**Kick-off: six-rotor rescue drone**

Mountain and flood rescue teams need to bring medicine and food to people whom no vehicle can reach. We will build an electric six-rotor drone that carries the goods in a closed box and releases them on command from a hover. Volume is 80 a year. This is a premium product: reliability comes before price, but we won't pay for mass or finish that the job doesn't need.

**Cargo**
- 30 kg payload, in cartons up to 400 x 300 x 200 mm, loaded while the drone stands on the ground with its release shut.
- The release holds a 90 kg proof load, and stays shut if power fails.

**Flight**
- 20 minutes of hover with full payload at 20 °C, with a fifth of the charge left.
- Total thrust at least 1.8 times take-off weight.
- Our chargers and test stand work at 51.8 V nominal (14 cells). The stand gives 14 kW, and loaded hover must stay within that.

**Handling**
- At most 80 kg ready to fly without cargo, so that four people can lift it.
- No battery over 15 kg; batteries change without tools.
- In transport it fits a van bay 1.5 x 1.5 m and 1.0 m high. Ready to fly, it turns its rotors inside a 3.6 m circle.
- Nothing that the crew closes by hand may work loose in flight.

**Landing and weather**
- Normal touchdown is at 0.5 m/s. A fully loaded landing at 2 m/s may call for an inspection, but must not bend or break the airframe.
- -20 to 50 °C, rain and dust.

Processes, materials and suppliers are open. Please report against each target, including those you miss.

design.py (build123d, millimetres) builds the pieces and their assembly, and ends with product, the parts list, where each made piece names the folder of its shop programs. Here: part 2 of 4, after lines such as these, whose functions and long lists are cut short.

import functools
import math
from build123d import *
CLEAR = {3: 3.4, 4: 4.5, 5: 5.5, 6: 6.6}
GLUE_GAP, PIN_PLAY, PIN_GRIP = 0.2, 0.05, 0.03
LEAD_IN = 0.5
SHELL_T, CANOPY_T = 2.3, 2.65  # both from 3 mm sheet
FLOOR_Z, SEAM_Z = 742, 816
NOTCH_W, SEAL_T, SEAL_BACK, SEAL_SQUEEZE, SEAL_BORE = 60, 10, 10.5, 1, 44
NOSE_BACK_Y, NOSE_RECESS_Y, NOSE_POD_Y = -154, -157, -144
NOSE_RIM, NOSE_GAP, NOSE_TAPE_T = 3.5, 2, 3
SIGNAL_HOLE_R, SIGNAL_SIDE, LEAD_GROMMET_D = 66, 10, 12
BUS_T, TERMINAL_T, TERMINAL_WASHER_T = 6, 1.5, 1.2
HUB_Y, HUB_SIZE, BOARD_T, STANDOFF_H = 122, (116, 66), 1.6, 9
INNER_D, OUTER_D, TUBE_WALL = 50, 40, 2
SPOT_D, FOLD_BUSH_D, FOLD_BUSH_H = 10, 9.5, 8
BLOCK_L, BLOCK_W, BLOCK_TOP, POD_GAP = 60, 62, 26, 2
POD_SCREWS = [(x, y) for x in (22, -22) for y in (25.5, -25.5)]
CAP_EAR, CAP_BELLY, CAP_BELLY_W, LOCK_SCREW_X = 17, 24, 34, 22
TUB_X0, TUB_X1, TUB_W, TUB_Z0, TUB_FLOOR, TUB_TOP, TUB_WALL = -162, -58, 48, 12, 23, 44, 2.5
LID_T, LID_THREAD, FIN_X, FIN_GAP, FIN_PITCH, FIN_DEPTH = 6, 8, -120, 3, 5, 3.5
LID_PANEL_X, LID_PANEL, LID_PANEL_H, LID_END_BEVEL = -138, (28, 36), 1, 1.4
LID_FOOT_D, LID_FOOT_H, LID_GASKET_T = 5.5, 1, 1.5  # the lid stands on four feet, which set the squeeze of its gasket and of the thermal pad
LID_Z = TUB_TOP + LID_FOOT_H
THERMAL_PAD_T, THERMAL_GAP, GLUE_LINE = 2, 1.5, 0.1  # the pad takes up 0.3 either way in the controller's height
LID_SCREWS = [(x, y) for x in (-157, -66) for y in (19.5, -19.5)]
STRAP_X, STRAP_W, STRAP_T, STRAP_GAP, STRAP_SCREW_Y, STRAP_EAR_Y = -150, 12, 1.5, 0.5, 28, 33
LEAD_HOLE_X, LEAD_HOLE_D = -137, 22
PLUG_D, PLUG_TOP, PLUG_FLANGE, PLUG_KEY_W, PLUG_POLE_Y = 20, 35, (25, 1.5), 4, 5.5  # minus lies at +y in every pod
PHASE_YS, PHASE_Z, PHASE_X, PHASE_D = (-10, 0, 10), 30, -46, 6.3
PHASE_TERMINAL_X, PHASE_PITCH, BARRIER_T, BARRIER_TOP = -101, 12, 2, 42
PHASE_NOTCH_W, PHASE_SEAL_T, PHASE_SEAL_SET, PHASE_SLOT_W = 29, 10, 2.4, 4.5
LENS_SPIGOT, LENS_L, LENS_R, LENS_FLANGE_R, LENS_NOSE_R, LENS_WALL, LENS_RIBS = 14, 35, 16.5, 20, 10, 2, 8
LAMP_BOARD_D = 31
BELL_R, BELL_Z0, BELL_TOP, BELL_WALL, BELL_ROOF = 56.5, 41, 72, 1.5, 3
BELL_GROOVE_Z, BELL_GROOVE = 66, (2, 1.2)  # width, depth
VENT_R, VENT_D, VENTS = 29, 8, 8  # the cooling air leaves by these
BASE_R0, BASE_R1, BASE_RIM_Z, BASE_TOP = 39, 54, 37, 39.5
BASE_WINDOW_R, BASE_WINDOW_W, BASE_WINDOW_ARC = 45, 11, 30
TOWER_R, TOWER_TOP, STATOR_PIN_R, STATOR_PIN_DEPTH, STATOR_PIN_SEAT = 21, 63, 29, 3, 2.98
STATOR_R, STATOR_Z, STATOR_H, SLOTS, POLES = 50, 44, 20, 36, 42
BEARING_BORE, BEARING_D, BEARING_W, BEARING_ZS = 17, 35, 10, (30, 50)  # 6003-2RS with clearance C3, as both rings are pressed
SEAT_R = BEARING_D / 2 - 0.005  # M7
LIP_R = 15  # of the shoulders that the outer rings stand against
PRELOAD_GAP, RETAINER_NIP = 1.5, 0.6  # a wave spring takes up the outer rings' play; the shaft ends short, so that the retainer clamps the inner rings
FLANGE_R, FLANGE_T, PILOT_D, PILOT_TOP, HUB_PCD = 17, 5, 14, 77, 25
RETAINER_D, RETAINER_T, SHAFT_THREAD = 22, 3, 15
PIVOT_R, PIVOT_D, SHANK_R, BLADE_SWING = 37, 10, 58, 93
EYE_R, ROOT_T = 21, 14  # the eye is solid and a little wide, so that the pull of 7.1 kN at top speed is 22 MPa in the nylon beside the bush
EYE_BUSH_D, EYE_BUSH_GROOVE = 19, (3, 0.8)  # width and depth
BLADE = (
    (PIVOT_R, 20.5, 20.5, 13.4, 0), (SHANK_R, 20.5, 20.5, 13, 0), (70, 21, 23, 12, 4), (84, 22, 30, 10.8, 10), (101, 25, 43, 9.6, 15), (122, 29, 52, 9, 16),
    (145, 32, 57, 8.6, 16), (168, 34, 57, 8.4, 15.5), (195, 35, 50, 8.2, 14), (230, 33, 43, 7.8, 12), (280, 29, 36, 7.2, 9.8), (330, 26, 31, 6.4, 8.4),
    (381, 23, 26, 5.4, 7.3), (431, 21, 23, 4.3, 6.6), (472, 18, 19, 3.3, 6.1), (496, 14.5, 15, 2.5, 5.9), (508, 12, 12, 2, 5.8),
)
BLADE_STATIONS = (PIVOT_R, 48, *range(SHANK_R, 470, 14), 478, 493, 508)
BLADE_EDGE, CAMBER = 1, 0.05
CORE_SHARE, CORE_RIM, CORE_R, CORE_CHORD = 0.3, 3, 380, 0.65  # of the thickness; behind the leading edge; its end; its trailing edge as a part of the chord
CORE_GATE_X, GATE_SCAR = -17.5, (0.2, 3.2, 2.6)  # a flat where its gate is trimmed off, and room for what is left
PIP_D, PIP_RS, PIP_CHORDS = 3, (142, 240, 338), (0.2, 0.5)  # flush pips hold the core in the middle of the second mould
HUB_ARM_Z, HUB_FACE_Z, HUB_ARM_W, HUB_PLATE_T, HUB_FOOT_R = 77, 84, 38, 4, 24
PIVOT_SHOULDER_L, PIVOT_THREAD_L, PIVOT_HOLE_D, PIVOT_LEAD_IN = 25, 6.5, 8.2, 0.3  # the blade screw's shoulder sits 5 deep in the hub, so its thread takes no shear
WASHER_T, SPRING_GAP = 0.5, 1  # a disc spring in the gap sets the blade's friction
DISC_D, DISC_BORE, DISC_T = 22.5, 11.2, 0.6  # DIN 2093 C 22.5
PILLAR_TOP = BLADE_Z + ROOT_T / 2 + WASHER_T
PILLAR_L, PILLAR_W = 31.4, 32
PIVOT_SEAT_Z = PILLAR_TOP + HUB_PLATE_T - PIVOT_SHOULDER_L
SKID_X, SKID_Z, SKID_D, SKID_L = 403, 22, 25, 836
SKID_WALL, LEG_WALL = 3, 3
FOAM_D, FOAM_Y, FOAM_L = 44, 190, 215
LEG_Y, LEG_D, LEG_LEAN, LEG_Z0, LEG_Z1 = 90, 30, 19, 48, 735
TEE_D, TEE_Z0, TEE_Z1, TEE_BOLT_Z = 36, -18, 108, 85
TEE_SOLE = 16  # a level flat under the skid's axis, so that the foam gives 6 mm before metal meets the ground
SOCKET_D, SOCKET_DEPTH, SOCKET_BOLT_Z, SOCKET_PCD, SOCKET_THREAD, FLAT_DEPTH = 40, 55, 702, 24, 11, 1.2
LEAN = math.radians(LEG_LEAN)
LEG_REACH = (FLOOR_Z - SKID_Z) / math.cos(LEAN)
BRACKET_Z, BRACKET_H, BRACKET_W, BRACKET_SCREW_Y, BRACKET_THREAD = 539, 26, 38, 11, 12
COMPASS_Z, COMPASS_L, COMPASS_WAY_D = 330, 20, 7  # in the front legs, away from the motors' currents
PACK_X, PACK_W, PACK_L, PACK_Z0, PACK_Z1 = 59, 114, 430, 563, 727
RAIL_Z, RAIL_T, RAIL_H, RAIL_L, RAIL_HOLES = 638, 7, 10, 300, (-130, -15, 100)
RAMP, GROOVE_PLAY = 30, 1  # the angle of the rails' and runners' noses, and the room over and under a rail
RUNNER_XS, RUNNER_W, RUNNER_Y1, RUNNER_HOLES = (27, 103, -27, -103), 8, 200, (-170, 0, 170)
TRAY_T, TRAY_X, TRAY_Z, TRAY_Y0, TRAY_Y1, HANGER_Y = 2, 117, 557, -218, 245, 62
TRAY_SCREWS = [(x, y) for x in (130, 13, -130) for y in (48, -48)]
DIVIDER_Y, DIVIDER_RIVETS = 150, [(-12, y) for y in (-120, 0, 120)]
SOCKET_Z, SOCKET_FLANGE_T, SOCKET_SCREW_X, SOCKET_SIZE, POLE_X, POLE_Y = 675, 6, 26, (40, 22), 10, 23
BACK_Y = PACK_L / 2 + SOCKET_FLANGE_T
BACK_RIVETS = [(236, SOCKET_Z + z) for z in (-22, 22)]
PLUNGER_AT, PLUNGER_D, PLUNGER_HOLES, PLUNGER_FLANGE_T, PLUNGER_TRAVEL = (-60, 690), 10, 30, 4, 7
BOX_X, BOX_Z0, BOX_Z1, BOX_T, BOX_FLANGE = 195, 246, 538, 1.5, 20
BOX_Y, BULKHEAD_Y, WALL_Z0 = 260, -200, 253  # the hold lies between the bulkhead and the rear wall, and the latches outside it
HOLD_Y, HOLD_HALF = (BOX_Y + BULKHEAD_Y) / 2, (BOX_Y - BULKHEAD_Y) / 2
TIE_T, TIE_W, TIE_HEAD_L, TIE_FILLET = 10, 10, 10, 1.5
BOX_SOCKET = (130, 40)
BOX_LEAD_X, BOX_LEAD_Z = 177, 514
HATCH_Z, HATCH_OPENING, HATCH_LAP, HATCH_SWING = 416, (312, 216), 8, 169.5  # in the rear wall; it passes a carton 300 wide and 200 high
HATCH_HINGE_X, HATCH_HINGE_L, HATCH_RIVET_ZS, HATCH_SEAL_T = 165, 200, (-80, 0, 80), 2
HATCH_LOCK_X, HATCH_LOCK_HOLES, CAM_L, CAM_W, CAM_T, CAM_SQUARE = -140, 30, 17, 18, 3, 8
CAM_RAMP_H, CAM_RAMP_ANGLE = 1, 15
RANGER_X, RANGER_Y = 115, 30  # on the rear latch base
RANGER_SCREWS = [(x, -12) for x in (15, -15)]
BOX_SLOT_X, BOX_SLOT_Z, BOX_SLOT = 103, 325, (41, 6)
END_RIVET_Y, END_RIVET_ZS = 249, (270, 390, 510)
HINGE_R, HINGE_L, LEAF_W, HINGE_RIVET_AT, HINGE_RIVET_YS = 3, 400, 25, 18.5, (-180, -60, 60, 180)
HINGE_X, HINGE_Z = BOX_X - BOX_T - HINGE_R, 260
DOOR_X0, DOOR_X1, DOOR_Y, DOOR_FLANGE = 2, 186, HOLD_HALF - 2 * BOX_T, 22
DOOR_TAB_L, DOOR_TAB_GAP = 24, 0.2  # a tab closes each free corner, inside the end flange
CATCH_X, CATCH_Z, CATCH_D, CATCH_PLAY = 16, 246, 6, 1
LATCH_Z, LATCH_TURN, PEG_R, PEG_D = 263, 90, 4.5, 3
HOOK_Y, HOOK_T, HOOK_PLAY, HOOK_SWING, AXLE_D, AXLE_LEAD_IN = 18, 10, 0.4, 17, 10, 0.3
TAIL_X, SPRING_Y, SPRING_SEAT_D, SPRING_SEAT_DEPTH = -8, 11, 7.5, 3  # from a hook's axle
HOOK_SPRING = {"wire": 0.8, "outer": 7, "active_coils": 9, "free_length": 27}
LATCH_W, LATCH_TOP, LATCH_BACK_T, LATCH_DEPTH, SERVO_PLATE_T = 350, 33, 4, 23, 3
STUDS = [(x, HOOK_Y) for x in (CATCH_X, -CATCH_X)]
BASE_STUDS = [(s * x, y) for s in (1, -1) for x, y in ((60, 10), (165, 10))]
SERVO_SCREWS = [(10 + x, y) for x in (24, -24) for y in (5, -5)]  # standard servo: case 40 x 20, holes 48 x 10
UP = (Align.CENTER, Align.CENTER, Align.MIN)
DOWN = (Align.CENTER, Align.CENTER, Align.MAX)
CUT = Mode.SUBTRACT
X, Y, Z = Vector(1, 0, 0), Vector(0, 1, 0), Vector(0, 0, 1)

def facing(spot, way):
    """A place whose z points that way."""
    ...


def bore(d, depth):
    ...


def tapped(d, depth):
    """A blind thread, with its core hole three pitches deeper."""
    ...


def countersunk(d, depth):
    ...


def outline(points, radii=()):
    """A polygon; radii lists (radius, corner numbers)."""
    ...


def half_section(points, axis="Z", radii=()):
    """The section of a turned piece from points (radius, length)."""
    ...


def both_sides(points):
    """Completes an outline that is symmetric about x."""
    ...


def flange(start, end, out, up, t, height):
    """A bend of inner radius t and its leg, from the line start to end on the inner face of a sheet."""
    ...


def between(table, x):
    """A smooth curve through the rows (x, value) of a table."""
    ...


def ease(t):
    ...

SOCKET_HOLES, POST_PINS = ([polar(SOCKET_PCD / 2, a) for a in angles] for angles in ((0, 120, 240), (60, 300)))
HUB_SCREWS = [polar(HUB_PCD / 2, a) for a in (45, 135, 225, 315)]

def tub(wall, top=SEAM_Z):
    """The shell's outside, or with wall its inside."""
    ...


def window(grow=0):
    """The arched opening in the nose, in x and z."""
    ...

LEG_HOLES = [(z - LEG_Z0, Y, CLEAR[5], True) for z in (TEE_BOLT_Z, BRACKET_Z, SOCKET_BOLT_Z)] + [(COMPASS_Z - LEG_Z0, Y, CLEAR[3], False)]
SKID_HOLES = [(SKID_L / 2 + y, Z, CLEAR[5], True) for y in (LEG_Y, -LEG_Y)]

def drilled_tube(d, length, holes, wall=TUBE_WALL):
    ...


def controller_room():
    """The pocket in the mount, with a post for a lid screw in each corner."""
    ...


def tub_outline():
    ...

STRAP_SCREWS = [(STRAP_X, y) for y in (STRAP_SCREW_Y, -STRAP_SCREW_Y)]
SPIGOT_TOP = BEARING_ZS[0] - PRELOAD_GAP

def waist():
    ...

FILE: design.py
def make_motor_mount():
    """Saddle for the motor and housing for its controller, in one piece."""
    end, side, wide = BLOCK_L / 2, TUB_W / 2, BLOCK_W / 2
    half = [(TUB_X0, STRAP_EAR_Y), (STRAP_X + 8, STRAP_EAR_Y), (STRAP_X + 17, side), (-end - 10, side), (-end, wide), (end, wide)]
    with BuildPart() as mount:
        extrude(Pos(0, 0, POD_GAP / 2) * outline(both_sides(half), [(4, (0, 1, 4, 5, 6, 7, 10, 11)), (8, (2, 3, 8, 9))]), BLOCK_TOP - POD_GAP / 2)
        with Locations((-end, 0, TUB_Z0)):
            Box(200, 80, 20, align=(Align.MAX, Align.CENTER, Align.MAX), mode=CUT)
        extrude(Pos(0, 0, BLOCK_TOP) * tub_outline(), TUB_TOP - BLOCK_TOP)
        extrude(Pos(0, 0, TUB_FLOOR) * controller_room(), TUB_TOP, mode=CUT)
        with Locations((0, 0, SPIGOT_TOP)):
            Cylinder(BEARING_D / 2 - 0.04, SPIGOT_TOP - BLOCK_TOP, align=DOWN)
            bore(2 * LIP_R, SPIGOT_TOP - TUB_FLOOR)
        Cylinder(OUTER_D / 2, 400, rotation=(0, 90, 0), mode=CUT)
        for d, spots in ((CLEAR[5], POD_SCREWS), (LEAD_HOLE_D, [(LEAD_HOLE_X, 0)]), (3, STRAP_SCREWS)):
            with Locations(*spots):
                Hole(d / 2)
        with Locations(*((x, y, TUB_TOP) for x, y in LID_SCREWS)):
            tapped(3, LID_THREAD)
        waist()
        with Locations((TUB_X1, 0, BLOCK_TOP)):
            Box(2 * PHASE_SEAL_T, PHASE_NOTCH_W, TUB_TOP, align=UP, mode=CUT)
    return mount.part


def make_mount_cap():
    with BuildPart() as cap:
        with BuildSketch(Plane.XY.offset(-CAP_EAR)):
            RectangleRounded(BLOCK_L, BLOCK_W, 4)
        extrude(amount=CAP_EAR - POD_GAP / 2)
        with Locations((0, 0, -CAP_EAR)):
            Box(BLOCK_L, CAP_BELLY_W, CAP_BELLY - CAP_EAR, align=DOWN)
        Cylinder(OUTER_D / 2, BLOCK_L, rotation=(0, 90, 0), mode=CUT)
        with Locations(*POD_SCREWS):
            Hole(CLEAR[5] / 2)
        with Locations((LOCK_SCREW_X, 0)):
            Hole(2)
        waist()
    return cap.part


# Each groove by its y and its outer end; those at the sides stop short of the screws
FIN_GROOVES = [(k * FIN_PITCH, TUB_X1 + FIN_GAP if abs(k) < 3 else LID_SCREWS[-1][0] - 7) for k in range(-4, 5)]


def make_controller_lid():
    with BuildPart() as lid:
        extrude(tub_outline(), LID_T)
        for x, inward, size in ((TUB_X1, -1, FIN_DEPTH), (TUB_X0, 1, LID_END_BEVEL)):
            extrude(Plane.XZ * outline([(x + inward * size, LID_T), (x, LID_T), (x, LID_T - size)]), TUB_W, both=True, mode=CUT)
        with BuildSketch(Plane.XY.offset(LID_T)):
            with Locations((LID_PANEL_X, 0)):
                RectangleRounded(*LID_PANEL, 4)
        extrude(amount=LID_PANEL_H)
        with BuildSketch(Plane.XY.offset(LID_T)):
            for y, end in FIN_GROOVES:
                with Locations(((FIN_X + end) / 2, y)):
                    SlotCenterToCenter(end - FIN_X, FIN_GAP)
        extrude(amount=-FIN_DEPTH, mode=CUT)
        with Locations(*LID_SCREWS):
            Cylinder(LID_FOOT_D / 2, LID_FOOT_H, align=DOWN)
        with Locations(*((x, y, LID_T) for x, y in LID_SCREWS)):
            countersunk(3, LID_T + LID_FOOT_H)
    return lid.part


def make_lid_gasket():
    """Closed-cell foam on the rim of the controller's housing; its two ends butt against the phase seal."""
    rim, room = tub_outline(), controller_room()
    with BuildPart() as gasket:
        with BuildSketch():
            add(rim)
            add(room, mode=CUT)
            with Locations((TUB_X1, 0)):
                Rectangle(2 * PHASE_SEAL_T, PHASE_NOTCH_W, mode=CUT)
            with Locations(*LID_SCREWS):
                Circle(LID_FOOT_D / 2 + 0.1, mode=CUT)
        extrude(amount=LID_GASKET_T)
    return gasket.part


def make_pod_strap():
    inside, top = OUTER_D / 2, TUB_Z0 - STRAP_GAP - 2 * STRAP_T
    with BuildPart() as strap:
        with BuildSketch(Plane.YZ):
            Circle(inside + STRAP_T)
            Circle(inside, mode=CUT)
            Rectangle(60, 30, align=(Align.CENTER, Align.MIN), mode=CUT)
            with GridLocations(OUTER_D + STRAP_T, 0, 2, 1):
                Rectangle(STRAP_T, top, align=(Align.CENTER, Align.MIN))
        extrude(amount=STRAP_W / 2, both=True)
        for s in (1, -1):
            add(flange((-STRAP_W / 2, s * (inside + STRAP_T), top), (STRAP_W / 2, s * (inside + STRAP_T), top), Z, Y * s, STRAP_T, STRAP_EAR_Y - inside - STRAP_T))
        with GridLocations(0, 2 * STRAP_SCREW_Y, 1, 2):
            Hole(CLEAR[3] / 2)
    return strap.part


def make_phase_seal():
    """A comb that is pushed down over the three phase leads, and that the lid squeezes into its notch. The leads squeeze its teeth by a third."""
    with BuildPart() as seal:
        with BuildSketch():
            Rectangle(PHASE_NOTCH_W + 2 * SEAL_SQUEEZE, LID_Z - BLOCK_TOP + PHASE_SEAL_SET, align=(Align.CENTER, Align.MIN))
            with Locations(*((y, 0) for y in PHASE_YS)):
                SlotCenterToCenter(2 * (PHASE_Z - BLOCK_TOP), PHASE_SLOT_W, rotation=90, mode=CUT)
        extrude(amount=PHASE_SEAL_T)
    return seal.part


SPIGOT_R, LENS_ROOF = OUTER_D / 2 - TUBE_WALL - 0.15, LENS_L - LENS_WALL
LENS_OUTSIDE = [(SPIGOT_R - 0.3, -LENS_SPIGOT), (SPIGOT_R, 0), (LENS_FLANGE_R, 0), (LENS_FLANGE_R - 0.1, 2), (LENS_R, 2), (LENS_R - 1, LENS_L), (0, LENS_L)]
LENS_INSIDE = [(0, LENS_ROOF), (LENS_R - LENS_WALL - 1, LENS_ROOF), (LENS_R - LENS_WALL, -1), (LAMP_BOARD_D / 2 + 0.1, -1), (SPIGOT_R - 2, -LENS_SPIGOT)]
LENS_HOLE = (SPIGOT_R, 0, LOCK_SCREW_X - BLOCK_L / 2)


def lens_moulding():
    rib = [(LENS_R - 1, 1), (LENS_FLANGE_R - 0.3, 1), (LENS_FLANGE_R - 1, LENS_L - 9), (LENS_R - 4.2, LENS_L - 3), (LENS_R - 1.8, LENS_L - 10)]
    with BuildPart() as lens:
        with BuildSketch():
            with PolarLocations(LENS_R, LENS_RIBS):
                Rectangle(10, 2.2)
        extrude(amount=LENS_L, taper=1)
        revolve(half_section(rib), Axis.Z, mode=Mode.INTERSECT)
        revolve(half_section(LENS_OUTSIDE + LENS_INSIDE, radii=[(LENS_NOSE_R, [5]), (LENS_NOSE_R - LENS_WALL, [8]), (0.6, [4])]), Axis.Z)
    return lens.part


def make_lens():
    """Plugs the end of the arm; z = 0 is the tube's end, and the lamp board lies against the step behind it."""
    moulding = lens_moulding()
    with BuildPart() as lens:
        add(moulding)
        with Locations(facing(LENS_HOLE, X)):
            bore(4.2, 4)
    return lens.part


def make_lamp_board():
    with BuildPart() as board:
        Cylinder(LAMP_BOARD_D / 2, BOARD_T, align=UP)
    return board.part


# Motor

SEAT_TOP = BEARING_ZS[1] + BEARING_W
ROOF_Z = BELL_TOP - BELL_ROOF
BASE_OUTSIDE = [(TOWER_R - LEAD_IN, TOWER_TOP), (TOWER_R, TOWER_TOP - LEAD_IN), (TOWER_R, STATOR_Z), (TOWER_R + 3, STATOR_Z), (TOWER_R + 3, BASE_TOP),
                (BASE_R1, BASE_TOP), (BASE_R1, BASE_RIM_Z), (BASE_R0, BLOCK_TOP)]
BASE_INSIDE = [(SEAT_R + LEAD_IN, BLOCK_TOP), (SEAT_R, BLOCK_TOP + LEAD_IN), (SEAT_R, SEAT_TOP), (LIP_R, SEAT_TOP), (LIP_R, TOWER_TOP)]
BELL_OUTSIDE = [(BELL_R - 1.5, BELL_TOP), (BELL_R, BELL_TOP - 1.5), (BELL_R, BELL_Z0)]
BELL_INSIDE = [(BELL_R - BELL_WALL + LEAD_IN, BELL_Z0), (BELL_R - BELL_WALL, BELL_Z0 + LEAD_IN), (BELL_R - BELL_WALL, STATOR_Z + STATOR_H), (BELL_R - 3.5, STATOR_Z + STATOR_H),
               (BELL_R - 3.5, ROOF_Z), (PILOT_D / 2, ROOF_Z), (PILOT_D / 2, BELL_TOP)]
JOURNAL_R, SHAFT_Z0 = BEARING_BORE / 2 + 0.003, BEARING_ZS[0] + RETAINER_NIP
SHAFT_LOWER = [(JOURNAL_R - LEAD_IN, SHAFT_Z0), (JOURNAL_R, SHAFT_Z0 + LEAD_IN), (JOURNAL_R, SEAT_TOP), (11, SEAT_TOP), (11, ROOF_Z - FLANGE_T), (FLANGE_R, ROOF_Z - FLANGE_T)]
SHAFT_UPPER = [(FLANGE_R, ROOF_Z), (PILOT_D / 2 + 0.02, ROOF_Z), (PILOT_D / 2 + 0.02, BELL_TOP),
               (PILOT_D / 2 - 0.02, BELL_TOP + 0.3), (PILOT_D / 2 - 0.02, PILOT_TOP - LEAD_IN), (PILOT_D / 2 - LEAD_IN, PILOT_TOP)]
SPACER_L = BEARING_ZS[1] - BEARING_ZS[0] - BEARING_W
RINGS = {"outer spacer": (BEARING_D - 0.1, 31, SPACER_L), "inner spacer": (22, BEARING_BORE + 0.1, SPACER_L), "retainer": (RETAINER_D, CLEAR[6], RETAINER_T)}


def base_windows():
    """Cooling air rises through these, and the phase leads come in by one."""
    with BuildSketch() as windows:
        for angle in range(0, 360, 60):
            SlotArc(Edge.make_circle(BASE_WINDOW_R, start_angle=angle - BASE_WINDOW_ARC / 2, end_angle=angle + BASE_WINDOW_ARC / 2), BASE_WINDOW_W)
    return windows.sketch


def make_motor_base():
    with BuildPart() as base:
        revolve(half_section(BASE_OUTSIDE + BASE_INSIDE), Axis.Z)
        extrude(base_windows(), BASE_TOP, dir=Z, mode=CUT)
        with Locations(*POD_SCREWS):
            Hole(2.5)
        with Locations((STATOR_PIN_R, 0, BASE_TOP)):
            bore(STATOR_PIN_SEAT, STATOR_PIN_DEPTH + 0.7)
    return base.part


def make_bell():
    with BuildPart() as bell:
        revolve(half_section(BELL_OUTSIDE + BELL_INSIDE), Axis.Z)
        with BuildSketch(Plane.XZ):
            with Locations((BELL_R, BELL_GROOVE_Z)):
                Rectangle(2 * BELL_GROOVE[1], BELL_GROOVE[0], align=(Align.CENTER, Align.MIN))
        revolve(axis=Axis.Z, mode=CUT)
        with Locations(*HUB_SCREWS):
            Hole(CLEAR[4] / 2, BELL_TOP)
        with PolarLocations(VENT_R, VENTS, 180 / VENTS):
            Hole(VENT_D / 2, BELL_TOP)
    return bell.part


def make_shaft():
    with BuildPart() as shaft:
        revolve(half_section([(0, SHAFT_Z0), *SHAFT_LOWER, *SHAFT_UPPER, (0, PILOT_TOP)]), Axis.Z)
        with Locations(facing((0, 0, SHAFT_Z0), -Z)):
            tapped(6, SHAFT_THREAD)
        with Locations(*((x, y, ROOF_Z) for x, y in HUB_SCREWS)):
            bore(4, FLANGE_T)
    return shaft.part


def ring(outside, inside, height, edge=0):
    with BuildPart() as piece:
        Cylinder(outside / 2, height, align=UP)
        Hole(inside / 2)
        if edge:
            chamfer(piece.edges().filter_by(GeomType.CIRCLE).group_by(SortBy.RADIUS)[-1], edge)
    return piece.part


def make_outer_spacer():
    return ring(*RINGS["outer spacer"], 0.3)


def make_inner_spacer():
    return ring(*RINGS["inner spacer"], 0.3)


def make_retainer():
    return ring(*RINGS["retainer"], 0.3)


# Propeller

PIVOTS = [(PIVOT_R, 0), (-PIVOT_R, 0)]


def make_prop_hub():
    """The blades' pull enters by the shoulders of their screws, in two bored seats; a nut set with thread locker draws each onto its floor."""
    with BuildPart() as hub:
        with Locations((0, 0, BELL_TOP)):
            Cylinder(HUB_FOOT_R, HUB_ARM_Z - BELL_TOP, align=UP)
        with BuildSketch(Plane.XY.offset(HUB_ARM_Z)):
            SlotCenterToCenter(2 * PIVOT_R, HUB_ARM_W)
        extrude(amount=HUB_FACE_Z - HUB_ARM_Z)
        with BuildSketch(Plane.XY.offset(HUB_FACE_Z)):
            RectangleRounded(PILLAR_L, PILLAR_W, 1)
        extrude(amount=PILLAR_TOP - HUB_FACE_Z)
        for d, spots in ((PILOT_D, [(0, 0)]), (CLEAR[4], HUB_SCREWS), (PIVOT_HOLE_D, PIVOTS)):
            with Locations(*spots):
                Hole(d / 2, PILLAR_TOP)
        with Locations(*((x, y, HUB_FACE_Z) for x, y in PIVOTS)):
            bore(PIVOT_D, HUB_FACE_Z - PIVOT_SEAT_Z)
            Cone(PIVOT_D / 2, PIVOT_D / 2 + PIVOT_LEAD_IN, PIVOT_LEAD_IN, align=DOWN, mode=CUT)
    return hub.part


def make_hub_plate():
    with BuildPart() as plate:
        with BuildSketch():
            SlotCenterToCenter(2 * PIVOT_R, PILLAR_W)
        extrude(amount=HUB_PLATE_T)
        for d, spots in ((PIVOT_D, [(0, 0), *PIVOTS]), (CLEAR[4], HUB_SCREWS)):
            with Locations(*spots):
                Hole(d / 2)
    return plate.part


FOIL_SPOTS = (0, 0.04, 0.15, 0.33, 0.55, 0.75, 0.92, 1)


def foil_share(radius):
    """The oval shank (0) turns into the aerofoil (1)."""
    return ease((radius - SHANK_R) / 50)


def blade_row(radius):
    return [between([(row[0], row[k]) for row in BLADE], radius) for k in range(1, 5)]


def aerofoil(radius, hand, side, spots=FOIL_SPOTS):
    """The upper (1), lower (-1) or middle (0) line of the blade's section at a radius; spots are parts of the chord, from the leading edge."""
    (lead, trail, thick, angle), foil, points = blade_row(radius), foil_share(radius), []
    for t in spots:
        full = foil * 3.08 * math.sqrt(t) * (1 - t) ** 1.5 + (1 - foil) * math.sqrt(4 * t * (1 - t))
        edge = BLADE_EDGE + (1 - foil) * 2
        z = foil * CAMBER * (lead + trail) * 4 * t * (1 - t) + side * (edge + (thick - edge) * full) / 2
        y = lead - t * (lead + trail)
        points.append(Vector(radius - PIVOT_R, hand * y, z + y * math.tan(math.radians(angle))))
    return points


def foil_line(points):
    return Edge.make_spline(points, parameters=[0, 0.07, 0.18, 0.35, 0.55, 0.74, 0.91, 1])


def foil_section(radius, hand, share=1, spots=FOIL_SPOTS):
    upper, lower = (aerofoil(radius, hand, s * share, spots) for s in (1, -1))
    return Wire([foil_line(upper), Edge.make_line(upper[-1], lower[-1]), foil_line(lower), Edge.make_line(lower[0], upper[0])])


EYE_BUSH_BORE = PIVOT_D + PIN_PLAY


def make_eye_bush():
    """Moulded into the blade's eye, which keys into its groove; it spreads the screw's load over twice the width."""
    with BuildPart() as bush:
        Cylinder(EYE_BUSH_D / 2, ROOT_T)
        Cylinder(EYE_BUSH_D / 2, EYE_BUSH_GROOVE[0], mode=CUT)
        Cylinder(EYE_BUSH_D / 2 - EYE_BUSH_GROOVE[1], EYE_BUSH_GROOVE[0])
        Hole(EYE_BUSH_BORE / 2)
    return bush.part


@functools.cache
def blade_outside(hand):
    """Its origin is the pivot, and it points along x."""
    with BuildPart() as body:
        with BuildSketch():
            Circle(EYE_R)
        extrude(amount=ROOT_T / 2, both=True, taper=2)
        add(Solid.make_loft([foil_section(radius, hand) for radius in BLADE_STATIONS]))
    return body.part


@functools.cache
def core_blank(hand):
    """The middle layer of the eye and of the thick part of the blade; its pips still stand out."""
    sections = []
    for radius in (r for r in BLADE_STATIONS if r <= CORE_R):
        first = CORE_RIM / sum(blade_row(radius)[:2])
        last = 1 - first + foil_share(radius) ** 2 * (CORE_CHORD - 1 + first)
        sections.append(foil_section(radius, hand, CORE_SHARE, [first + t * (last - first) for t in FOIL_SPOTS]))
    with BuildPart() as core:
        with BuildSketch():
            Circle(EYE_R - CORE_RIM)
        extrude(amount=CORE_SHARE * ROOT_T / 2, both=True, taper=2)
        split(bisect_by=Plane.YZ.offset(CORE_GATE_X))
        add(Solid.make_loft(sections))
        with Locations(*(spot for radius in PIP_RS for spot in aerofoil(radius, hand, 0, PIP_CHORDS))):
            Cylinder(PIP_D / 2, ROOT_T)
    return core.part


def blade_core(hand):
    blank, outside, bush = core_blank(hand), blade_outside(hand), make_eye_bush()
    with BuildPart() as core:
        add(blank)
        add(outside, mode=Mode.INTERSECT)
        add(bush, mode=CUT)
        Hole(EYE_BUSH_D / 2 - 2)
    return core.part


def blade(hand):
    outside, core = blade_outside(hand), core_blank(hand)
    with BuildPart() as piece:
        add(outside)
        add(core, mode=CUT)
        with Locations((CORE_GATE_X, 0)):
            Box(*GATE_SCAR, mode=CUT)
        Hole(EYE_BUSH_D / 2)
    return piece.part


def make_blade_core_left():
    return blade_core(1)


def make_blade_core_right():
    return blade_core(-1)


def make_blade_left():
    """For a rotor that turns anticlockwise."""
    return blade(1)


def make_blade_right():
    return blade(-1)


# Landing gear; z of the fittings runs along the leg

def make_leg():
    """Legs and skids are 7075, and with the foam they are all the springing there is. The flight controller sets down at 0.5 m/s.
    A loaded drop at 2 m/s is a hard landing: it takes the legs to 440 MPa where the skids slide, and packs, box and latches are inspected after it."""
    return drilled_tube(LEG_D, LEG_Z1 - LEG_Z0, LEG_HOLES, LEG_WALL)


def make_skid():
    return drilled_tube(SKID_D, SKID_L, SKID_HOLES, SKID_WALL)


def make_skid_sleeve():
    return ring(FOAM_D, SKID_D, FOAM_L)


LEG_BORE, SKID_BORE = (LEG_D + GLUE_GAP) / 2, SKID_D + 0.2
TEE_OUTSIDE = [(TEE_D / 2 - 6, TEE_Z0), (TEE_D / 2, TEE_Z0 + 6), (TEE_D / 2, TEE_Z1 - 1), (TEE_D / 2 - 1, TEE_Z1)]
TEE_INSIDE = [(LEG_BORE + LEAD_IN, TEE_Z1), (LEG_BORE, TEE_Z1 - LEAD_IN), (LEG_BORE, LEG_Z0), (12, LEG_Z0), (12, 18)]
SOCKET_OUTSIDE = [(SOCKET_D / 2, 35), (SOCKET_D / 2, 2 - SOCKET_DEPTH), (SOCKET_D / 2 - 2, -SOCKET_DEPTH)]
SOCKET_INSIDE = [(LEG_BORE + LEAD_IN, -SOCKET_DEPTH), (LEG_BORE, LEAD_IN - SOCKET_DEPTH), (LEG_BORE, 0), (12, 0), (12, 2)]
SOCKET_FACE = Location((0, 0, LEG_REACH - LEG_Z1), (0, LEG_LEAN, 0))


def seated_hole(z, way, d):
    """A cross hole for an M5 bolt, spot-faced on both sides of a round of diameter d."""
    with Locations(*(facing(Z * z + way * s * (d / 2 - FLAT_DEPTH), way * s) for s in (1, -1))):
        Cylinder(SPOT_D / 2, 3, align=UP, mode=CUT)
        bore(CLEAR[5], d / 2)


def make_skid_tee():
    with BuildPart() as tee:
        revolve(half_section([(0, TEE_Z0), *TEE_OUTSIDE, *TEE_INSIDE, (0, TEE_INSIDE[-1][1])]), Axis.Z)
        Cylinder(SKID_BORE / 2, 2 * TEE_D, rotation=(90, 0, 0), mode=CUT)
        with Locations(Rot(0, LEG_LEAN, 0) * Pos(0, 0, -TEE_SOLE)):
            Box(2 * TEE_D, 2 * TEE_D, 10, align=DOWN, mode=CUT)
        seated_hole(TEE_BOLT_Z, Y, TEE_D)
        seated_hole(0, X, TEE_D)
    return tee.part


def make_leg_socket():
    """Its origin is the top end of the leg."""
    with BuildPart() as socket:
        revolve(half_section([(0, SOCKET_OUTSIDE[0][1]), *SOCKET_OUTSIDE, *SOCKET_INSIDE, (0, SOCKET_INSIDE[-1][1])]), Axis.Z)
        with Locations(SOCKET_FACE):
            Box(60, 60, 30, align=UP, mode=CUT)
            with Locations(*SOCKET_HOLES):
                tapped(5, SOCKET_THREAD)
        seated_hole(SOCKET_BOLT_Z - LEG_Z1, Y, SOCKET_D)
        Hole(COMPASS_WAY_D / 2)
    return socket.part


BRACKET_REACH = (SKID_X - BRACKET_Z * math.sin(LEAN) - BOX_X) / math.cos(LEAN)
BRACKET_FOOT = Location((-BRACKET_REACH, 0, 0), (0, LEG_LEAN - 90, 0))
BRACKET_SCREW_Z = SKID_Z + BRACKET_Z * math.cos(LEAN) - BRACKET_REACH * math.sin(LEAN)


def make_box_bracket():
    """A collar that is bolted through the leg, with a slanted foot for the side of the box."""
    with BuildPart() as bracket:
        with BuildSketch():
            Rectangle(BRACKET_REACH + 7, BRACKET_W, align=(Align.MAX, Align.CENTER))
            RectangleRounded(BRACKET_W, BRACKET_W, BRACKET_W / 2 - 5)
        extrude(amount=BRACKET_H / 2, both=True)
        Hole(LEG_BORE)
        with Locations(facing((0, 0, 0), Y)):
            Hole(CLEAR[5] / 2)
        with Locations(BRACKET_FOOT):
            Box(60, 60, 30, align=UP, mode=CUT)
            with GridLocations(0, 2 * BRACKET_SCREW_Y, 1, 2):
                tapped(5, BRACKET_THREAD)
    return bracket.part


# Battery bay

PLUNGER_STUDS = [(PLUNGER_AT[0] + s * PLUNGER_HOLES / 2, PLUNGER_AT[1]) for s in (1, -1)]

def make_battery_tray():
    t, wall_y, hanger_z = TRAY_T, -205, FLOOR_Z - 2 * TRAY_T
    side = outline([(wall_y, TRAY_Z - t), (TRAY_Y1, TRAY_Z - t), (TRAY_Y1, 715), (HANGER_Y, 730), (HANGER_Y, FLOOR_Z), (-HANGER_Y, FLOOR_Z), (-HANGER_Y, 730), (wall_y, 650)], [(6, (2, 3, 6, 7))])
    with BuildPart() as tray:
        for s in (1, -1):
            add(flange((s * (TRAY_X - t), wall_y, TRAY_Z), (s * (TRAY_X - t), TRAY_Y1, TRAY_Z), X * s, Z, t, hanger_z - TRAY_Z))
            add(flange((s * (TRAY_X + t), -HANGER_Y, hanger_z), (s * (TRAY_X + t), HANGER_Y, hanger_z), Z, X * s, t, 19))
        extrude(Plane.YZ * side, 200, both=True, mode=Mode.INTERSECT)
        extrude(Pos(0, 0, TRAY_Z - t) * outline([(t - TRAY_X, TRAY_Y0), (TRAY_X - t, TRAY_Y0), (TRAY_X - t, TRAY_Y1), (t - TRAY_X, TRAY_Y1)]), t)
        add(flange((t - TRAY_X, TRAY_Y0, TRAY_Z - t), (TRAY_X - t, TRAY_Y0, TRAY_Z - t), -Y, -Z, t, 11))
        with BuildSketch(Plane.XY.offset(TRAY_Z)):
            with GridLocations(2 * PACK_X + 10, 200, 2, 2):
                RectangleRounded(64, 160, 12)
            with Locations(*((x, y) for x, y in TRAY_SCREWS if abs(x) < TRAY_X)):
                Circle(6)
        extrude(amount=-t, mode=CUT)
        with BuildSketch(Plane.YZ):
            with Locations(*((y, 598) for y in (-115, 15, 145))):
                RectangleRounded(100, 44, 12)
            with Locations((70, 684)):
                RectangleRounded(160, 48, 12)
        extrude(amount=TRAY_X + t, both=True, mode=CUT)
        for s in (1, -1):
            for d, spots in ((CLEAR[3], [(s * y, RAIL_Z) for y in RAIL_HOLES]), (4.1, BACK_RIVETS), (PLUNGER_D + 0.5, [PLUNGER_AT]), (4, PLUNGER_STUDS)):
                with Locations(*(facing((s * (TRAY_X + t), y, z), X * s) for y, z in spots)):
                    bore(d, t)
        with Locations(*((x, y, FLOOR_Z) for x, y in TRAY_SCREWS if abs(x) > TRAY_X)):
            bore(6, t)
        with Locations(*((x, y, TRAY_Z) for x, y in DIVIDER_RIVETS)):
            bore(4.1, t)
        with Locations(*((x, y, TRAY_Z) for x in RUNNER_XS for y in RUNNER_HOLES)):
            bore(CLEAR[3], t)
    return tray.part


def make_divider():
    t, low, high = TRAY_T, TRAY_Z + 2 * TRAY_T, FLOOR_Z - 2 * TRAY_T
    half = [(DIVIDER_Y, low), (DIVIDER_Y, 655), (HANGER_Y, 730), (HANGER_Y, high)]
    with BuildPart() as divider:
        extrude(Plane.YZ * outline([*half, *((-y, z) for y, z in reversed(half))], [(6, (1, 2, 5, 6))]), t / 2, both=True)
        add(flange((-t / 2, -DIVIDER_Y, low), (-t / 2, DIVIDER_Y, low), -Z, -X, t, 20))
        add(flange((t / 2, -HANGER_Y, high), (t / 2, HANGER_Y, high), Z, X, t, 21))
        with BuildSketch(Plane.YZ):
            with Locations((-65, 598), (65, 598), (0, 684)):
                RectangleRounded(100, 44, 12)
            with Locations(*((s * y, RAIL_Z) for y in RAIL_HOLES for s in (1, -1))):
                Circle(CLEAR[3] / 2)
        extrude(amount=t / 2, both=True, mode=CUT)
        with Locations(*((x, y, FLOOR_Z) for x, y in TRAY_SCREWS if abs(x) < TRAY_X)):
            bore(6, t)
        with Locations(*((x, y, TRAY_Z + t) for x, y in DIVIDER_RIVETS)):
            bore(4.1, t)
    return divider.part


def make_socket_plate():
    """Its flanges take the push of the packs; the wide holes let each socket be set to its pack."""
    t, half, high = TRAY_T, TRAY_X - 2 * TRAY_T, 32
    with BuildPart() as plate:
        with Locations((0, BACK_Y + t / 2, SOCKET_Z)):
            Box(2 * half, t, 2 * high)
        for s in (1, -1):
            add(flange((s * half, BACK_Y + t, SOCKET_Z - high + 1), (s * half, BACK_Y + t, SOCKET_Z + high - 1), X * s, Y, t, TRAY_Y1 - BACK_Y - t))
            add(flange((1 - half, BACK_Y + t, SOCKET_Z + s * high), (half - 1, BACK_Y + t, SOCKET_Z + s * high), Z * s, Y, t, 9))
        with BuildSketch(Plane.XZ.offset(-BACK_Y)):
            with Locations((PACK_X, SOCKET_Z), (-PACK_X, SOCKET_Z)):
                RectangleRounded(SOCKET_SIZE[0] + 1, SOCKET_SIZE[1] + 1, 1)
                with GridLocations(2 * SOCKET_SCREW_X, 0, 2, 1):
                    Circle(2.5)
        extrude(amount=-t, mode=CUT)
        with Locations(*(facing((0, y, z), X) for y, z in BACK_RIVETS)):
            Hole(2.05)
    return plate.part


RUNNER_H = PACK_Z0 - TRAY_Z
RAIL_RAMP, RUNNER_RAMP = (rise / math.tan(math.radians(RAMP)) for rise in (RAIL_T, RUNNER_H))


def make_rail():
    """Its back lies on x = 0, and both ends are ramps. Tapped and countersunk holes alternate, so that two rails screw together through the divider."""
    with BuildPart() as rail:
        extrude(outline(both_sides([(0, RAIL_L / 2), (-RAIL_T, RAIL_L / 2 - RAIL_RAMP)])), RAIL_H / 2, both=True)
        with Locations(*(facing((0, y, 0), X) for y in RAIL_HOLES)):
            bore(3, RAIL_T)
        with Locations(*(facing((-RAIL_T, -y, 0), -X) for y in RAIL_HOLES)):
            countersunk(3, RAIL_T)
    return rail.part


def make_runner():
    """A pack stands on two. Their noses lift it from the tray's lip to the height of its rails and its socket."""
    with BuildPart() as runner:
        extrude(Plane.YZ * outline([(TRAY_Y0, 0), (RUNNER_Y1, 0), (RUNNER_Y1, RUNNER_H), (TRAY_Y0 + RUNNER_RAMP, RUNNER_H)]), RUNNER_W / 2, both=True)
        with Locations(*((0, y) for y in RUNNER_HOLES)):
            Hole(1.5)
    return runner.part


# Cargo box

BULKHEAD_SHIFT = BULKHEAD_Y + BOX_T - BOX_Y
END_RIVETS = [(y, z) for y in (END_RIVET_Y, END_RIVET_Y + BULKHEAD_SHIFT, -END_RIVET_Y) for z in END_RIVET_ZS]
WALL_STUDS = [(x, LATCH_Z + y) for x, y in STUDS + BASE_STUDS]
HATCH_RIVETS = [[(HATCH_HINGE_X + s * HINGE_RIVET_AT, HATCH_Z + z) for z in HATCH_RIVET_ZS] for s in (1, -1)]  # in the wall, in the hatch
HATCH_LOCK_SCREWS = [(0, s * HATCH_LOCK_HOLES / 2) for s in (1, -1)]


def make_box_shell():
    t, half, under = BOX_T, BOX_X - 2 * BOX_T, BOX_Z1 - BOX_T
    rivets = END_RIVETS + [(HOLD_Y + y, HINGE_Z + HINGE_RIVET_AT) for y in HINGE_RIVET_YS]
    screws = [(y + u, BRACKET_SCREW_Z) for y in (LEG_Y, -LEG_Y) for u in (BRACKET_SCREW_Y, -BRACKET_SCREW_Y)]
    with BuildPart() as shell:
        with Locations((0, 0, under)):
            Box(2 * half, 2 * BOX_Y, t, align=UP)
        for s in (1, -1):
            add(flange((s * half, -BOX_Y, under), (s * half, BOX_Y, under), X * s, -Z, t, under - BOX_Z0))
        for d, spots in ((4.1, rivets), (6, screws)):
            with Locations(*(facing((0, y, z), X) for y, z in spots)):
                Hole(d / 2)
        with Locations((*BOX_SOCKET, BOX_Z1)):
            bore(12.5, t)
    return shell.part


def make_box_tie():
    """Runs across the box from bracket to bracket, and keeps the legs from spreading. It lies in the plane of its screws, so it pulls in line."""
    end = BOX_X - BOX_T
    head = [(end - TIE_HEAD_L, TIE_W / 2), (end - TIE_HEAD_L, BRACKET_W / 2), (end, BRACKET_W / 2)]
    with BuildPart() as tie:
        extrude(outline(both_sides([(-x, y) for x, y in reversed(head)] + head), [(TIE_FILLET, range(12))]), TIE_T / 2, both=True)
        with Locations(*(facing((0, s * BRACKET_SCREW_Y, 0), X) for s in (1, -1))):
            Hole(CLEAR[5] / 2)
    return tie.part


def end_wall(z0, openings):
    """A cross wall with three flanges, drawn at the rear; openings is a sketch in x and z."""
    t, half, top, inner = BOX_T, BOX_X - 3 * BOX_T, BOX_Z1 - 3 * BOX_T, BOX_Y - BOX_T
    with BuildPart() as end:
        with BuildSketch(Plane.XZ.offset(-inner)):
            with Locations((0, z0)):
                Rectangle(2 * half, top - z0, align=(Align.CENTER, Align.MIN))
            add(openings, mode=CUT)
        extrude(amount=-t)
        for s in (1, -1):
            add(flange((s * half, inner, z0), (s * half, inner, top - 1), X * s, -Y, t, BOX_FLANGE - t))
        add(flange((1 - half, inner, top), (half - 1, inner, top), Z, -Y, t, BOX_FLANGE - t))
        with Locations(*(facing((0, END_RIVET_Y, z), X) for z in END_RIVET_ZS)):
            Hole(2.05)
    return end.part


def circles(*holes):
    """A sketch of holes from pairs (diameter, spots)."""
    with BuildSketch() as shape:
        for d, spots in holes:
            with Locations(*spots):
                Circle(d / 2)
    return shape.sketch


def make_box_front():
    """It covers the front latch."""
    with BuildSketch() as slots:
        with Locations((BOX_SLOT_X, BOX_SLOT_Z), (-BOX_SLOT_X, BOX_SLOT_Z)):
            SlotOverall(*BOX_SLOT)
    return end_wall(BOX_Z0, slots.sketch)


def make_box_bulkhead():
    """The front wall of the hold"""
    return end_wall(WALL_Z0, circles((4, WALL_STUDS), (LEAD_GROMMET_D, [(BOX_LEAD_X, BOX_LEAD_Z)])))


def make_box_rear():
    """The rear wall of the hold, with the loading opening"""
    ranger = [(-RANGER_X - x, LATCH_Z + RANGER_Y + y) for x, y in RANGER_SCREWS]
    holes = circles((4, WALL_STUDS), (LEAD_GROMMET_D, [(-BOX_LEAD_X, BOX_LEAD_Z)]), (CLEAR[3], ranger), (4.1, HATCH_RIVETS[0]))
    with BuildSketch() as openings:
        add(holes)
        with Locations((0, HATCH_Z)):
            RectangleRounded(*HATCH_OPENING, 12)
    return end_wall(WALL_Z0, openings.sketch)


def hatch_outline():
    half, high = (size / 2 + HATCH_LAP for size in HATCH_OPENING)
    return outline(both_sides([(-half, high), (HATCH_HINGE_X - HINGE_R - 1, high)]), [(6, range(4))])


def make_hatch():
    """It swings aside on an upright hinge, so that the box is loaded with its doors latched. Its y is up, and z points into the box."""
    shape = hatch_outline()
    holes = circles((4.1, [(x, z - HATCH_Z) for x, z in HATCH_RIVETS[1]]), (13, [(HATCH_LOCK_X, 0)]), (CLEAR[3], [(HATCH_LOCK_X + x, y) for x, y in HATCH_LOCK_SCREWS]))
    with BuildPart() as hatch:
        extrude(shape, BOX_T)
        extrude(holes, BOX_T, mode=CUT)
    return hatch.part


def make_hatch_cam():
    """Turns behind the edge of the opening; a ramp along each side draws the hatch in against its seal."""
    run = CAM_RAMP_H / math.tan(math.radians(CAM_RAMP_ANGLE))
    with BuildPart() as cam:
        with BuildSketch():
            with Locations((-CAM_L / 2, 0)):
                SlotCenterToCenter(CAM_L, CAM_W)
            RectangleRounded(CAM_SQUARE + 0.3, CAM_SQUARE + 0.3, 0.5, mode=CUT)
        extrude(amount=CAM_T)
        for s in (1, -1):
            extrude(Plane.YZ * outline([(s * (CAM_W / 2 - run), 0), (s * (CAM_W / 2 + run), 0), (s * (CAM_W / 2 + run), 2 * CAM_RAMP_H)]), CAM_L + CAM_W, both=True, mode=CUT)
    return cam.part


CATCH_GRIP = 2 * BOX_T + DOOR_TAB_GAP


def make_door():
    """Flat on top. Its flanges point down, and so outward when it hangs open: nothing stands in the cargo's way.
    The long flange ends in two tabs, which the catch pins clamp to the end flanges, so that it bears straight on the pins."""
    t, x0, half, under, tab_y = BOX_T, DOOR_X0 + 2 * BOX_T, DOOR_Y - 2 * BOX_T, HINGE_Z - BOX_T, DOOR_Y - CATCH_GRIP - BOX_T
    with BuildPart() as door:
        with Locations((x0, 0, HINGE_Z)):
            Box(DOOR_X1 - x0, 2 * half, t, align=(Align.MIN, Align.CENTER, Align.MAX))
        add(flange((x0, -tab_y, under), (x0, tab_y, under), -X, -Z, t, DOOR_FLANGE - t))
        for s in (1, -1):
            add(flange((x0 + 1, s * half, under), (DOOR_X1 - 20, s * half, under), Y * s, -Z, t, DOOR_FLANGE - t))
            add(flange((x0 - t, s * tab_y, HINGE_Z - DOOR_FLANGE), (x0 - t, s * tab_y, under - 2 * t), Y * s, X, t, DOOR_TAB_L - t))
        with Locations(facing((CATCH_X, 0, CATCH_Z), Y)):
            Hole(CLEAR[4] / 2)
        with Locations(*((HINGE_X - HINGE_RIVET_AT, y, HINGE_Z) for y in HINGE_RIVET_YS)):
            bore(4.1, t)
    return door.part


CATCH_PIN = [(CATCH_D / 2 - LEAD_IN, 16), (CATCH_D / 2, 15.5), (CATCH_D / 2, 2), (5, 2), (5, 0), (2, 0), (2, -10), (1.5, -10.5)]


def make_catch_pin():
    with BuildPart() as pin:
        revolve(half_section([(0, CATCH_PIN[0][1]), *CATCH_PIN, (0, CATCH_PIN[-1][1])]), Axis.Z)
    return pin.part


# A latch has its origin on the servo's axis at the outside of its wall; z points out of the hold and y up. A spring shuts its two hooks, one for each door,
# so that a door latches when it is pushed up; the two pegs of the servo's horn spread them.
CATCH_R = LATCH_Z + HOOK_Y - CATCH_Z + CATCH_D / 2
HOOK_Z, HOOK_ROOF = LATCH_BACK_T + HOOK_PLAY, LATCH_BACK_T + HOOK_T + 2 * HOOK_PLAY
SPRING_L = 2 * (CATCH_X + TAIL_X + SPRING_SEAT_DEPTH)
AXLE_R = (AXLE_D - PIN_PLAY) / 2
AXLE = [(AXLE_R - AXLE_LEAD_IN, LATCH_BACK_T), (AXLE_R, LATCH_BACK_T + AXLE_LEAD_IN), (AXLE_R, HOOK_ROOF), (6, HOOK_ROOF), (6, LATCH_DEPTH)]
AXLE_BORE = 4.2


def make_latch_base():
    """A beam across the wall that carries the hooks' axles and backs the heads of the clinch studs; its lower edge stops the doors as they shut."""
    low = CATCH_Z + CATCH_D / 2 + CATCH_PLAY - LATCH_Z
    holes = circles((CLEAR[4], STUDS + BASE_STUDS), (CLEAR[3], [(RANGER_X + x, RANGER_Y + y) for x, y in RANGER_SCREWS]))
    with BuildPart() as base:
        extrude(outline([(-LATCH_W / 2, low), (LATCH_W / 2, low), (LATCH_W / 2, LATCH_TOP), (-LATCH_W / 2, LATCH_TOP)], [(4, range(4))]), LATCH_BACK_T)
        extrude(holes, LATCH_BACK_T, mode=CUT)
    return base.part


def make_hook_axle():
    """Clamped on a stud between the latch base and the servo plate."""
    return turned([(AXLE_BORE / 2, AXLE[0][1]), *AXLE, (AXLE_BORE / 2, AXLE[-1][1])])


def make_hook():
    """Its origin is its axle. Its ledge is concentric with that, so the load on the door doesn't turn it; the ramp under the ledge lets the door's pin push it aside."""
    lobe, throat, roof = PEG_D / 2 - CATCH_X, CATCH_D / 2 + 1.2, -26
    body = outline([(TAIL_X, 17), (3, 17), (9, 4), (13, -28), (13, -53), (6.5, -53), (-8, -36), (lobe, roof), (lobe, -9), (TAIL_X, -4)], [(2, (0, 1, 4, 5, 8)), (8, (2, 3)), (4, (9,))])
    with BuildSketch() as gap:
        Circle(CATCH_R)
        with Locations((throat, roof)):
            Rectangle(30, 30, align=Align.MAX, mode=Mode.INTERSECT)
        fillet(gap.vertices().group_by(Axis.X)[-1], 3.2)
    with BuildPart() as hook:
        with BuildSketch() as shape:
            add(body)
            add(gap.sketch, mode=CUT)
            fillet([v for v in shape.vertices() if v.X < 0 and v.Y < roof + 0.1], 1)
        extrude(amount=HOOK_T)
        Hole(AXLE_D / 2)
        with Locations(facing((TAIL_X, SPRING_Y, HOOK_T / 2), -X)):
            bore(SPRING_SEAT_D, SPRING_SEAT_DEPTH)
    return hook.part


def make_hook_spring():
    return ring(HOOK_SPRING["outer"], HOOK_SPRING["outer"] - 2 * HOOK_SPRING["wire"], SPRING_L)


def make_servo_plate():
    with BuildPart() as plate:
        extrude(outline([(-24, -16), (42, -16), (42, 16), (24, HOOK_Y + 8), (-24, HOOK_Y + 8)], [(4, range(5))]), SERVO_PLATE_T)
        with Locations((10, 0)):
            Box(40.5, 20.5, 10, mode=CUT)
        for d, spots in ((CLEAR[4], STUDS), (3, SERVO_SCREWS)):
            with Locations(*spots):
                Hole(d / 2)
    return plate.part


# Standard parts

def make_screw(kind, d, length):
    """ISO 4762 cap, ISO 7380 button or ISO 10642 countersunk screw, or a pan-head tapping screw."""
    if kind == "ISO4762":
        r, h = {3: 2.75, 4: 3.5, 5: 4.25}[d], d
        head = [(d / 2, 0), (r, 0), (r, 0.9 * h), (r - 0.1 * h, h)]
    elif kind == "ISO10642":
        h = 0
        head = [(d / 2, -0.62 * d), (1.12 * d, 0)]
    else:
        r, h = {3: (2.85, 1.65), 3.5: (3.35, 2.9), 4: (3.8, 2.2), 5: (4.75, 2.75), 6: (5.25, 3.3)}[d]
        head = [(d / 2, 0), (r, 0), (r, 0.15 * h), (0.85 * r, 0.55 * h), (0.5 * r, h)]
    with BuildPart() as screw:
        revolve(half_section([(0, -length), (0.38 * d, -length), (d / 2, 0.12 * d - length), *head, (0, h)]), Axis.Z)
        with BuildSketch(Plane.XY.offset(h)):
            RegularPolygon(0.3 * d, 6, major_radius=False)
        extrude(amount=-0.4 * d, mode=CUT)
    return screw.part


def make_nut(d, flats, height, collar=0):
    with BuildPart() as nut:
        with BuildSketch():
            RegularPolygon(flats / 2, 6, major_radius=False)
        extrude(amount=height)
        if collar:
            Cylinder(0.46 * flats, height + collar, align=UP)
        Hole(d / 2)
    return nut.part


def turned(points):
    with BuildPart() as piece:
        revolve(half_section(points), Axis.Z)
    return piece.part


def stepped(*steps, bore_d=0):
    """A round unit from steps (diameter, from z, to z)."""
    return turned([(bore_d / 2, steps[0][1]), *(p for d, z0, z1 in steps for p in ((d / 2, z0), (d / 2, z1))), (bore_d / 2, steps[-1][2])])


def make_dowel(d, length):
    return turned([(0, 0), (0.4 * d, 0), (d / 2, 0.1 * d), (d / 2, length - 0.1 * d), (0.4 * d, length), (0, length)])


def make_rivet(grip):
    return turned([(0, 2.4), (2.2, 1.7), (3.5, 0), (2, 0), (2, -grip), (3.5, -grip), (2.2, -grip - 1.7), (0, -grip - 2.4)])


def make_skid_plug():
    """Rubber, 0.8 larger than the tube's bore."""
    r = SKID_D / 2 - SKID_WALL
    return turned([(0, -12), (r, -12), (r + 0.4, -10), (r + 0.4, 0), (SKID_D / 2, 0), (SKID_D / 2, 2), (9, 5), (0, 5)])


def make_shoulder_screw():
    shoulder, tip = -PIVOT_SHOULDER_L, -PIVOT_SHOULDER_L - PIVOT_THREAD_L
    body = turned([(0, tip), (3.5, tip), (4, tip + 0.5), (4, shoulder), (4.98, shoulder), (4.98, 0), (7.5, 0), (7.5, 3.5), (6, 5), (0, 5)])
    with BuildPart() as screw:
        add(body)
        with BuildSketch(Plane.XY.offset(5)):
            RegularPolygon(2.5, 6, major_radius=False)
        extrude(amount=-3.5, mode=CUT)
    return screw.part


def make_wave_spring(outside, inside, t, gap):
    """With four waves, drawn 0.2 into what it presses on."""
    crests = [(k * outside / 4, (gap + 0.2 - t) * (k % 2)) for k in range(-2, 3)]
    with BuildPart() as spring:
        with BuildSketch(Plane.XZ):
            with BuildLine():
                lower, upper = (Spline(*((x, z + lift) for x, z in crests), tangents=[(1, 0)] * 5) for lift in (0, t))
                Line(lower @ 0, upper @ 0)
                Line(lower @ 1, upper @ 1)
            make_face()
        extrude(amount=outside, both=True)
        Cylinder(outside / 2 - 0.01, 10, mode=Mode.INTERSECT)
        Hole(inside / 2)
    return spring.part


def make_disc_spring():
    """Rim up, drawn 0.2 into what it presses on."""
    rim = SPRING_GAP + 0.2
    return turned([(DISC_BORE / 2, 0), (DISC_D / 2, rim - DISC_T), (DISC_D / 2, rim), (DISC_BORE / 2, DISC_T)])


def make_o_ring():
    with BuildPart() as seal:
        Torus(21.5, 1)
    return seal.part


def make_bearing_outer():
    r = BEARING_D / 2
    return turned([(11.45, 0.3), (15, 0.3), (15, 0), (r, 0), (r, BEARING_W), (15, BEARING_W), (15, BEARING_W - 0.3), (11.45, BEARING_W - 0.3)])


def make_nose_seal():
    """Foam tape, as it lies on the rim of the nose housing."""
    rim, outer, inner = window(NOSE_RIM) - window(), tub(SHELL_T + NOSE_GAP - NOSE_TAPE_T), tub(SHELL_T + NOSE_GAP)
    with BuildPart() as tape:
        extrude(Plane.XZ.offset(-NOSE_BACK_Y) * rim, 20)
        add(outer, mode=Mode.INTERSECT)
        add(inner, mode=CUT)
    return tape.part


def make_hatch_seal():
    """Foam tape along the hatch's three free edges."""
    rim = hatch_outline()
    with BuildPart() as tape:
        with BuildSketch():
            add(rim)
            RectangleRounded(HATCH_OPENING[0] + 4, HATCH_OPENING[1] + 4, 2, mode=CUT)
            with Locations((HATCH_OPENING[0] / 2, 0)):
                Rectangle(20, 2 * HATCH_OPENING[1], align=(Align.MIN, Align.CENTER), mode=CUT)
        extrude(amount=HATCH_SEAL_T)
    return tape.part


def make_cable_lug(barrel, length, d=5):
    """A ring terminal for a screw of diameter d; the cable enters along x."""
    with BuildPart() as lug:
        with BuildSketch():
            Circle(1.1 * d)
            Rectangle(9, 6, align=(Align.MIN, Align.CENTER))
        extrude(amount=TERMINAL_T)
        with Locations(facing((length, 0, barrel / 2), X)):
            Cylinder(barrel / 2, length - 7, align=DOWN)
        Hole(d / 2 + 0.15)
    return lug.part


# Bought units

def make_stator():
    """Laminations with 36 wound teeth on a spoked carrier. The windings' three ends come down to the phase leads, which are part of it."""
    with BuildPart() as stator:
        with BuildSketch(Plane.XY.offset(STATOR_Z)):
            Circle(37)
            with PolarLocations(0, SLOTS):
                Polygon((36, -1.5), (48.5, -1.5), (48.5, -3.4), (STATOR_R - 0.1, -3.4), (STATOR_R - 0.1, 3.4), (48.5, 3.4), (48.5, 1.5), (36, 1.5), align=None)
            Circle(TOWER_R + 0.03, mode=CUT)
            with PolarLocations(28.5, 6, 30):
                Circle(4.5, mode=CUT)
        extrude(amount=STATOR_H)
        with Locations((0, 0, STATOR_Z + STATOR_H)):
            bore(50, 3)
            with Locations((0, 0, -STATOR_H / 2)):
                with PolarLocations(43, SLOTS):
                    Box(9.5, 6, STATOR_H + 7)
        with Locations(*((PHASE_X + 2, y, PHASE_Z) for y in PHASE_YS)):
            Box(3, 4, STATOR_Z - PHASE_Z - 2, align=UP)
            Cylinder(PHASE_D / 2, 4, rotation=(0, 90, 0))
        with Locations(facing((STATOR_PIN_R, 0, STATOR_Z), -Z)):
            bore(3.1, 5)
    return stator.part


def make_magnet_ring():
    outside = BELL_R - BELL_WALL - 0.06
    with BuildPart() as rotor:
        with BuildSketch(Plane.XY.offset(STATOR_Z)):
            Circle(outside)
            Circle(outside - 2, mode=CUT)
            with PolarLocations(STATOR_R + 0.5, POLES):
                Rectangle(3, 6.4, align=(Align.MIN, Align.CENTER))
        extrude(amount=STATOR_H)
    return rotor.part


PHASE_LUG = (9.5, 20, 4)  # sleeved barrel, length, screw
PHASE_SEAT_Z = PHASE_Z + PHASE_LUG[0] / 2 - TERMINAL_T
PHASE_TERMINALS = [(PHASE_TERMINAL_X, k * PHASE_PITCH) for k in (-1, 0, 1)]
CONTROLLER_X0, CONTROLLER_X1, CONTROLLER_Z, CONTROLLER_TOP = LID_SCREWS[0][0] + 6, PHASE_TERMINAL_X - 7, TUB_FLOOR + GLUE_LINE, LID_Z - THERMAL_GAP


def controller_outline(inset=0):
    half = TUB_W / 2 - TUB_WALL - 1 - inset
    return outline(both_sides([(CONTROLLER_X0 + inset, half), (CONTROLLER_X1 - inset, half)]), [(2, range(4))])


def make_supply_plug(play=0):
    """Both supply leads, the signal cable and the lamp's lead end in it. Its key lets it in one way only, and its flange is caught between controller and floor.
    With play it is the controller's socket."""
    flange_d, flange_t = PLUG_FLANGE
    with BuildPart() as plug:
        with Locations((LEAD_HOLE_X, 0, OUTER_D / 2)):
            Cylinder(PLUG_D / 2 + play, PLUG_TOP - OUTER_D / 2, align=UP)
        with Locations((LEAD_HOLE_X, 0, TUB_FLOOR)):
            Cylinder(flange_d / 2 + play, flange_t + play, align=UP)
            Box(flange_d / 2 - 0.5 + play, PLUG_KEY_W + 2 * play, PLUG_TOP - TUB_FLOOR, align=(Align.MIN, Align.CENTER, Align.MIN))
    return plug.part


def make_speed_controller():
    """A potted block with a heat spreader on top, and a keyed socket that faces the hole in the floor.
    Each phase terminal lies in an insulating channel of its own, whose walls rise over the screw and keep the lug from turning."""
    block, socket, (barrel, length, _) = controller_outline(), make_supply_plug(0.1), PHASE_LUG
    start, channel = (Align.MIN, Align.CENTER, Align.MIN), PHASE_PITCH - BARRIER_T
    with BuildPart() as unit:
        extrude(Pos(0, 0, CONTROLLER_Z) * block, CONTROLLER_TOP - CONTROLLER_Z)
        with Locations((CONTROLLER_X1 - 2, 0, CONTROLLER_Z)):
            Box(PHASE_TERMINAL_X + length - CONTROLLER_X1 + 2, 3 * PHASE_PITCH + BARRIER_T, BARRIER_TOP - CONTROLLER_Z, align=start)
        for x, floor in ((CONTROLLER_X1, PHASE_SEAT_Z), (PHASE_TERMINAL_X + 6, PHASE_Z - barrel / 2 - 0.25)):
            with Locations(*((x, y, floor) for _, y in PHASE_TERMINALS)):
                Box(2 * length, channel, BARRIER_TOP, align=start, mode=CUT)
        with Locations(*((x, y, PHASE_SEAT_Z) for x, y in PHASE_TERMINALS)):
            bore(4, 7)
        add(socket, mode=CUT)
    return unit.part


def make_thermal_pad():
    """Squeezed by a quarter between the controller's heat spreader and the lid; the 45 W lost in hover cross it with 7 K."""
    shape = controller_outline(0.5)
    with BuildPart() as pad:
        extrude(shape, THERMAL_PAD_T)
    return pad.part
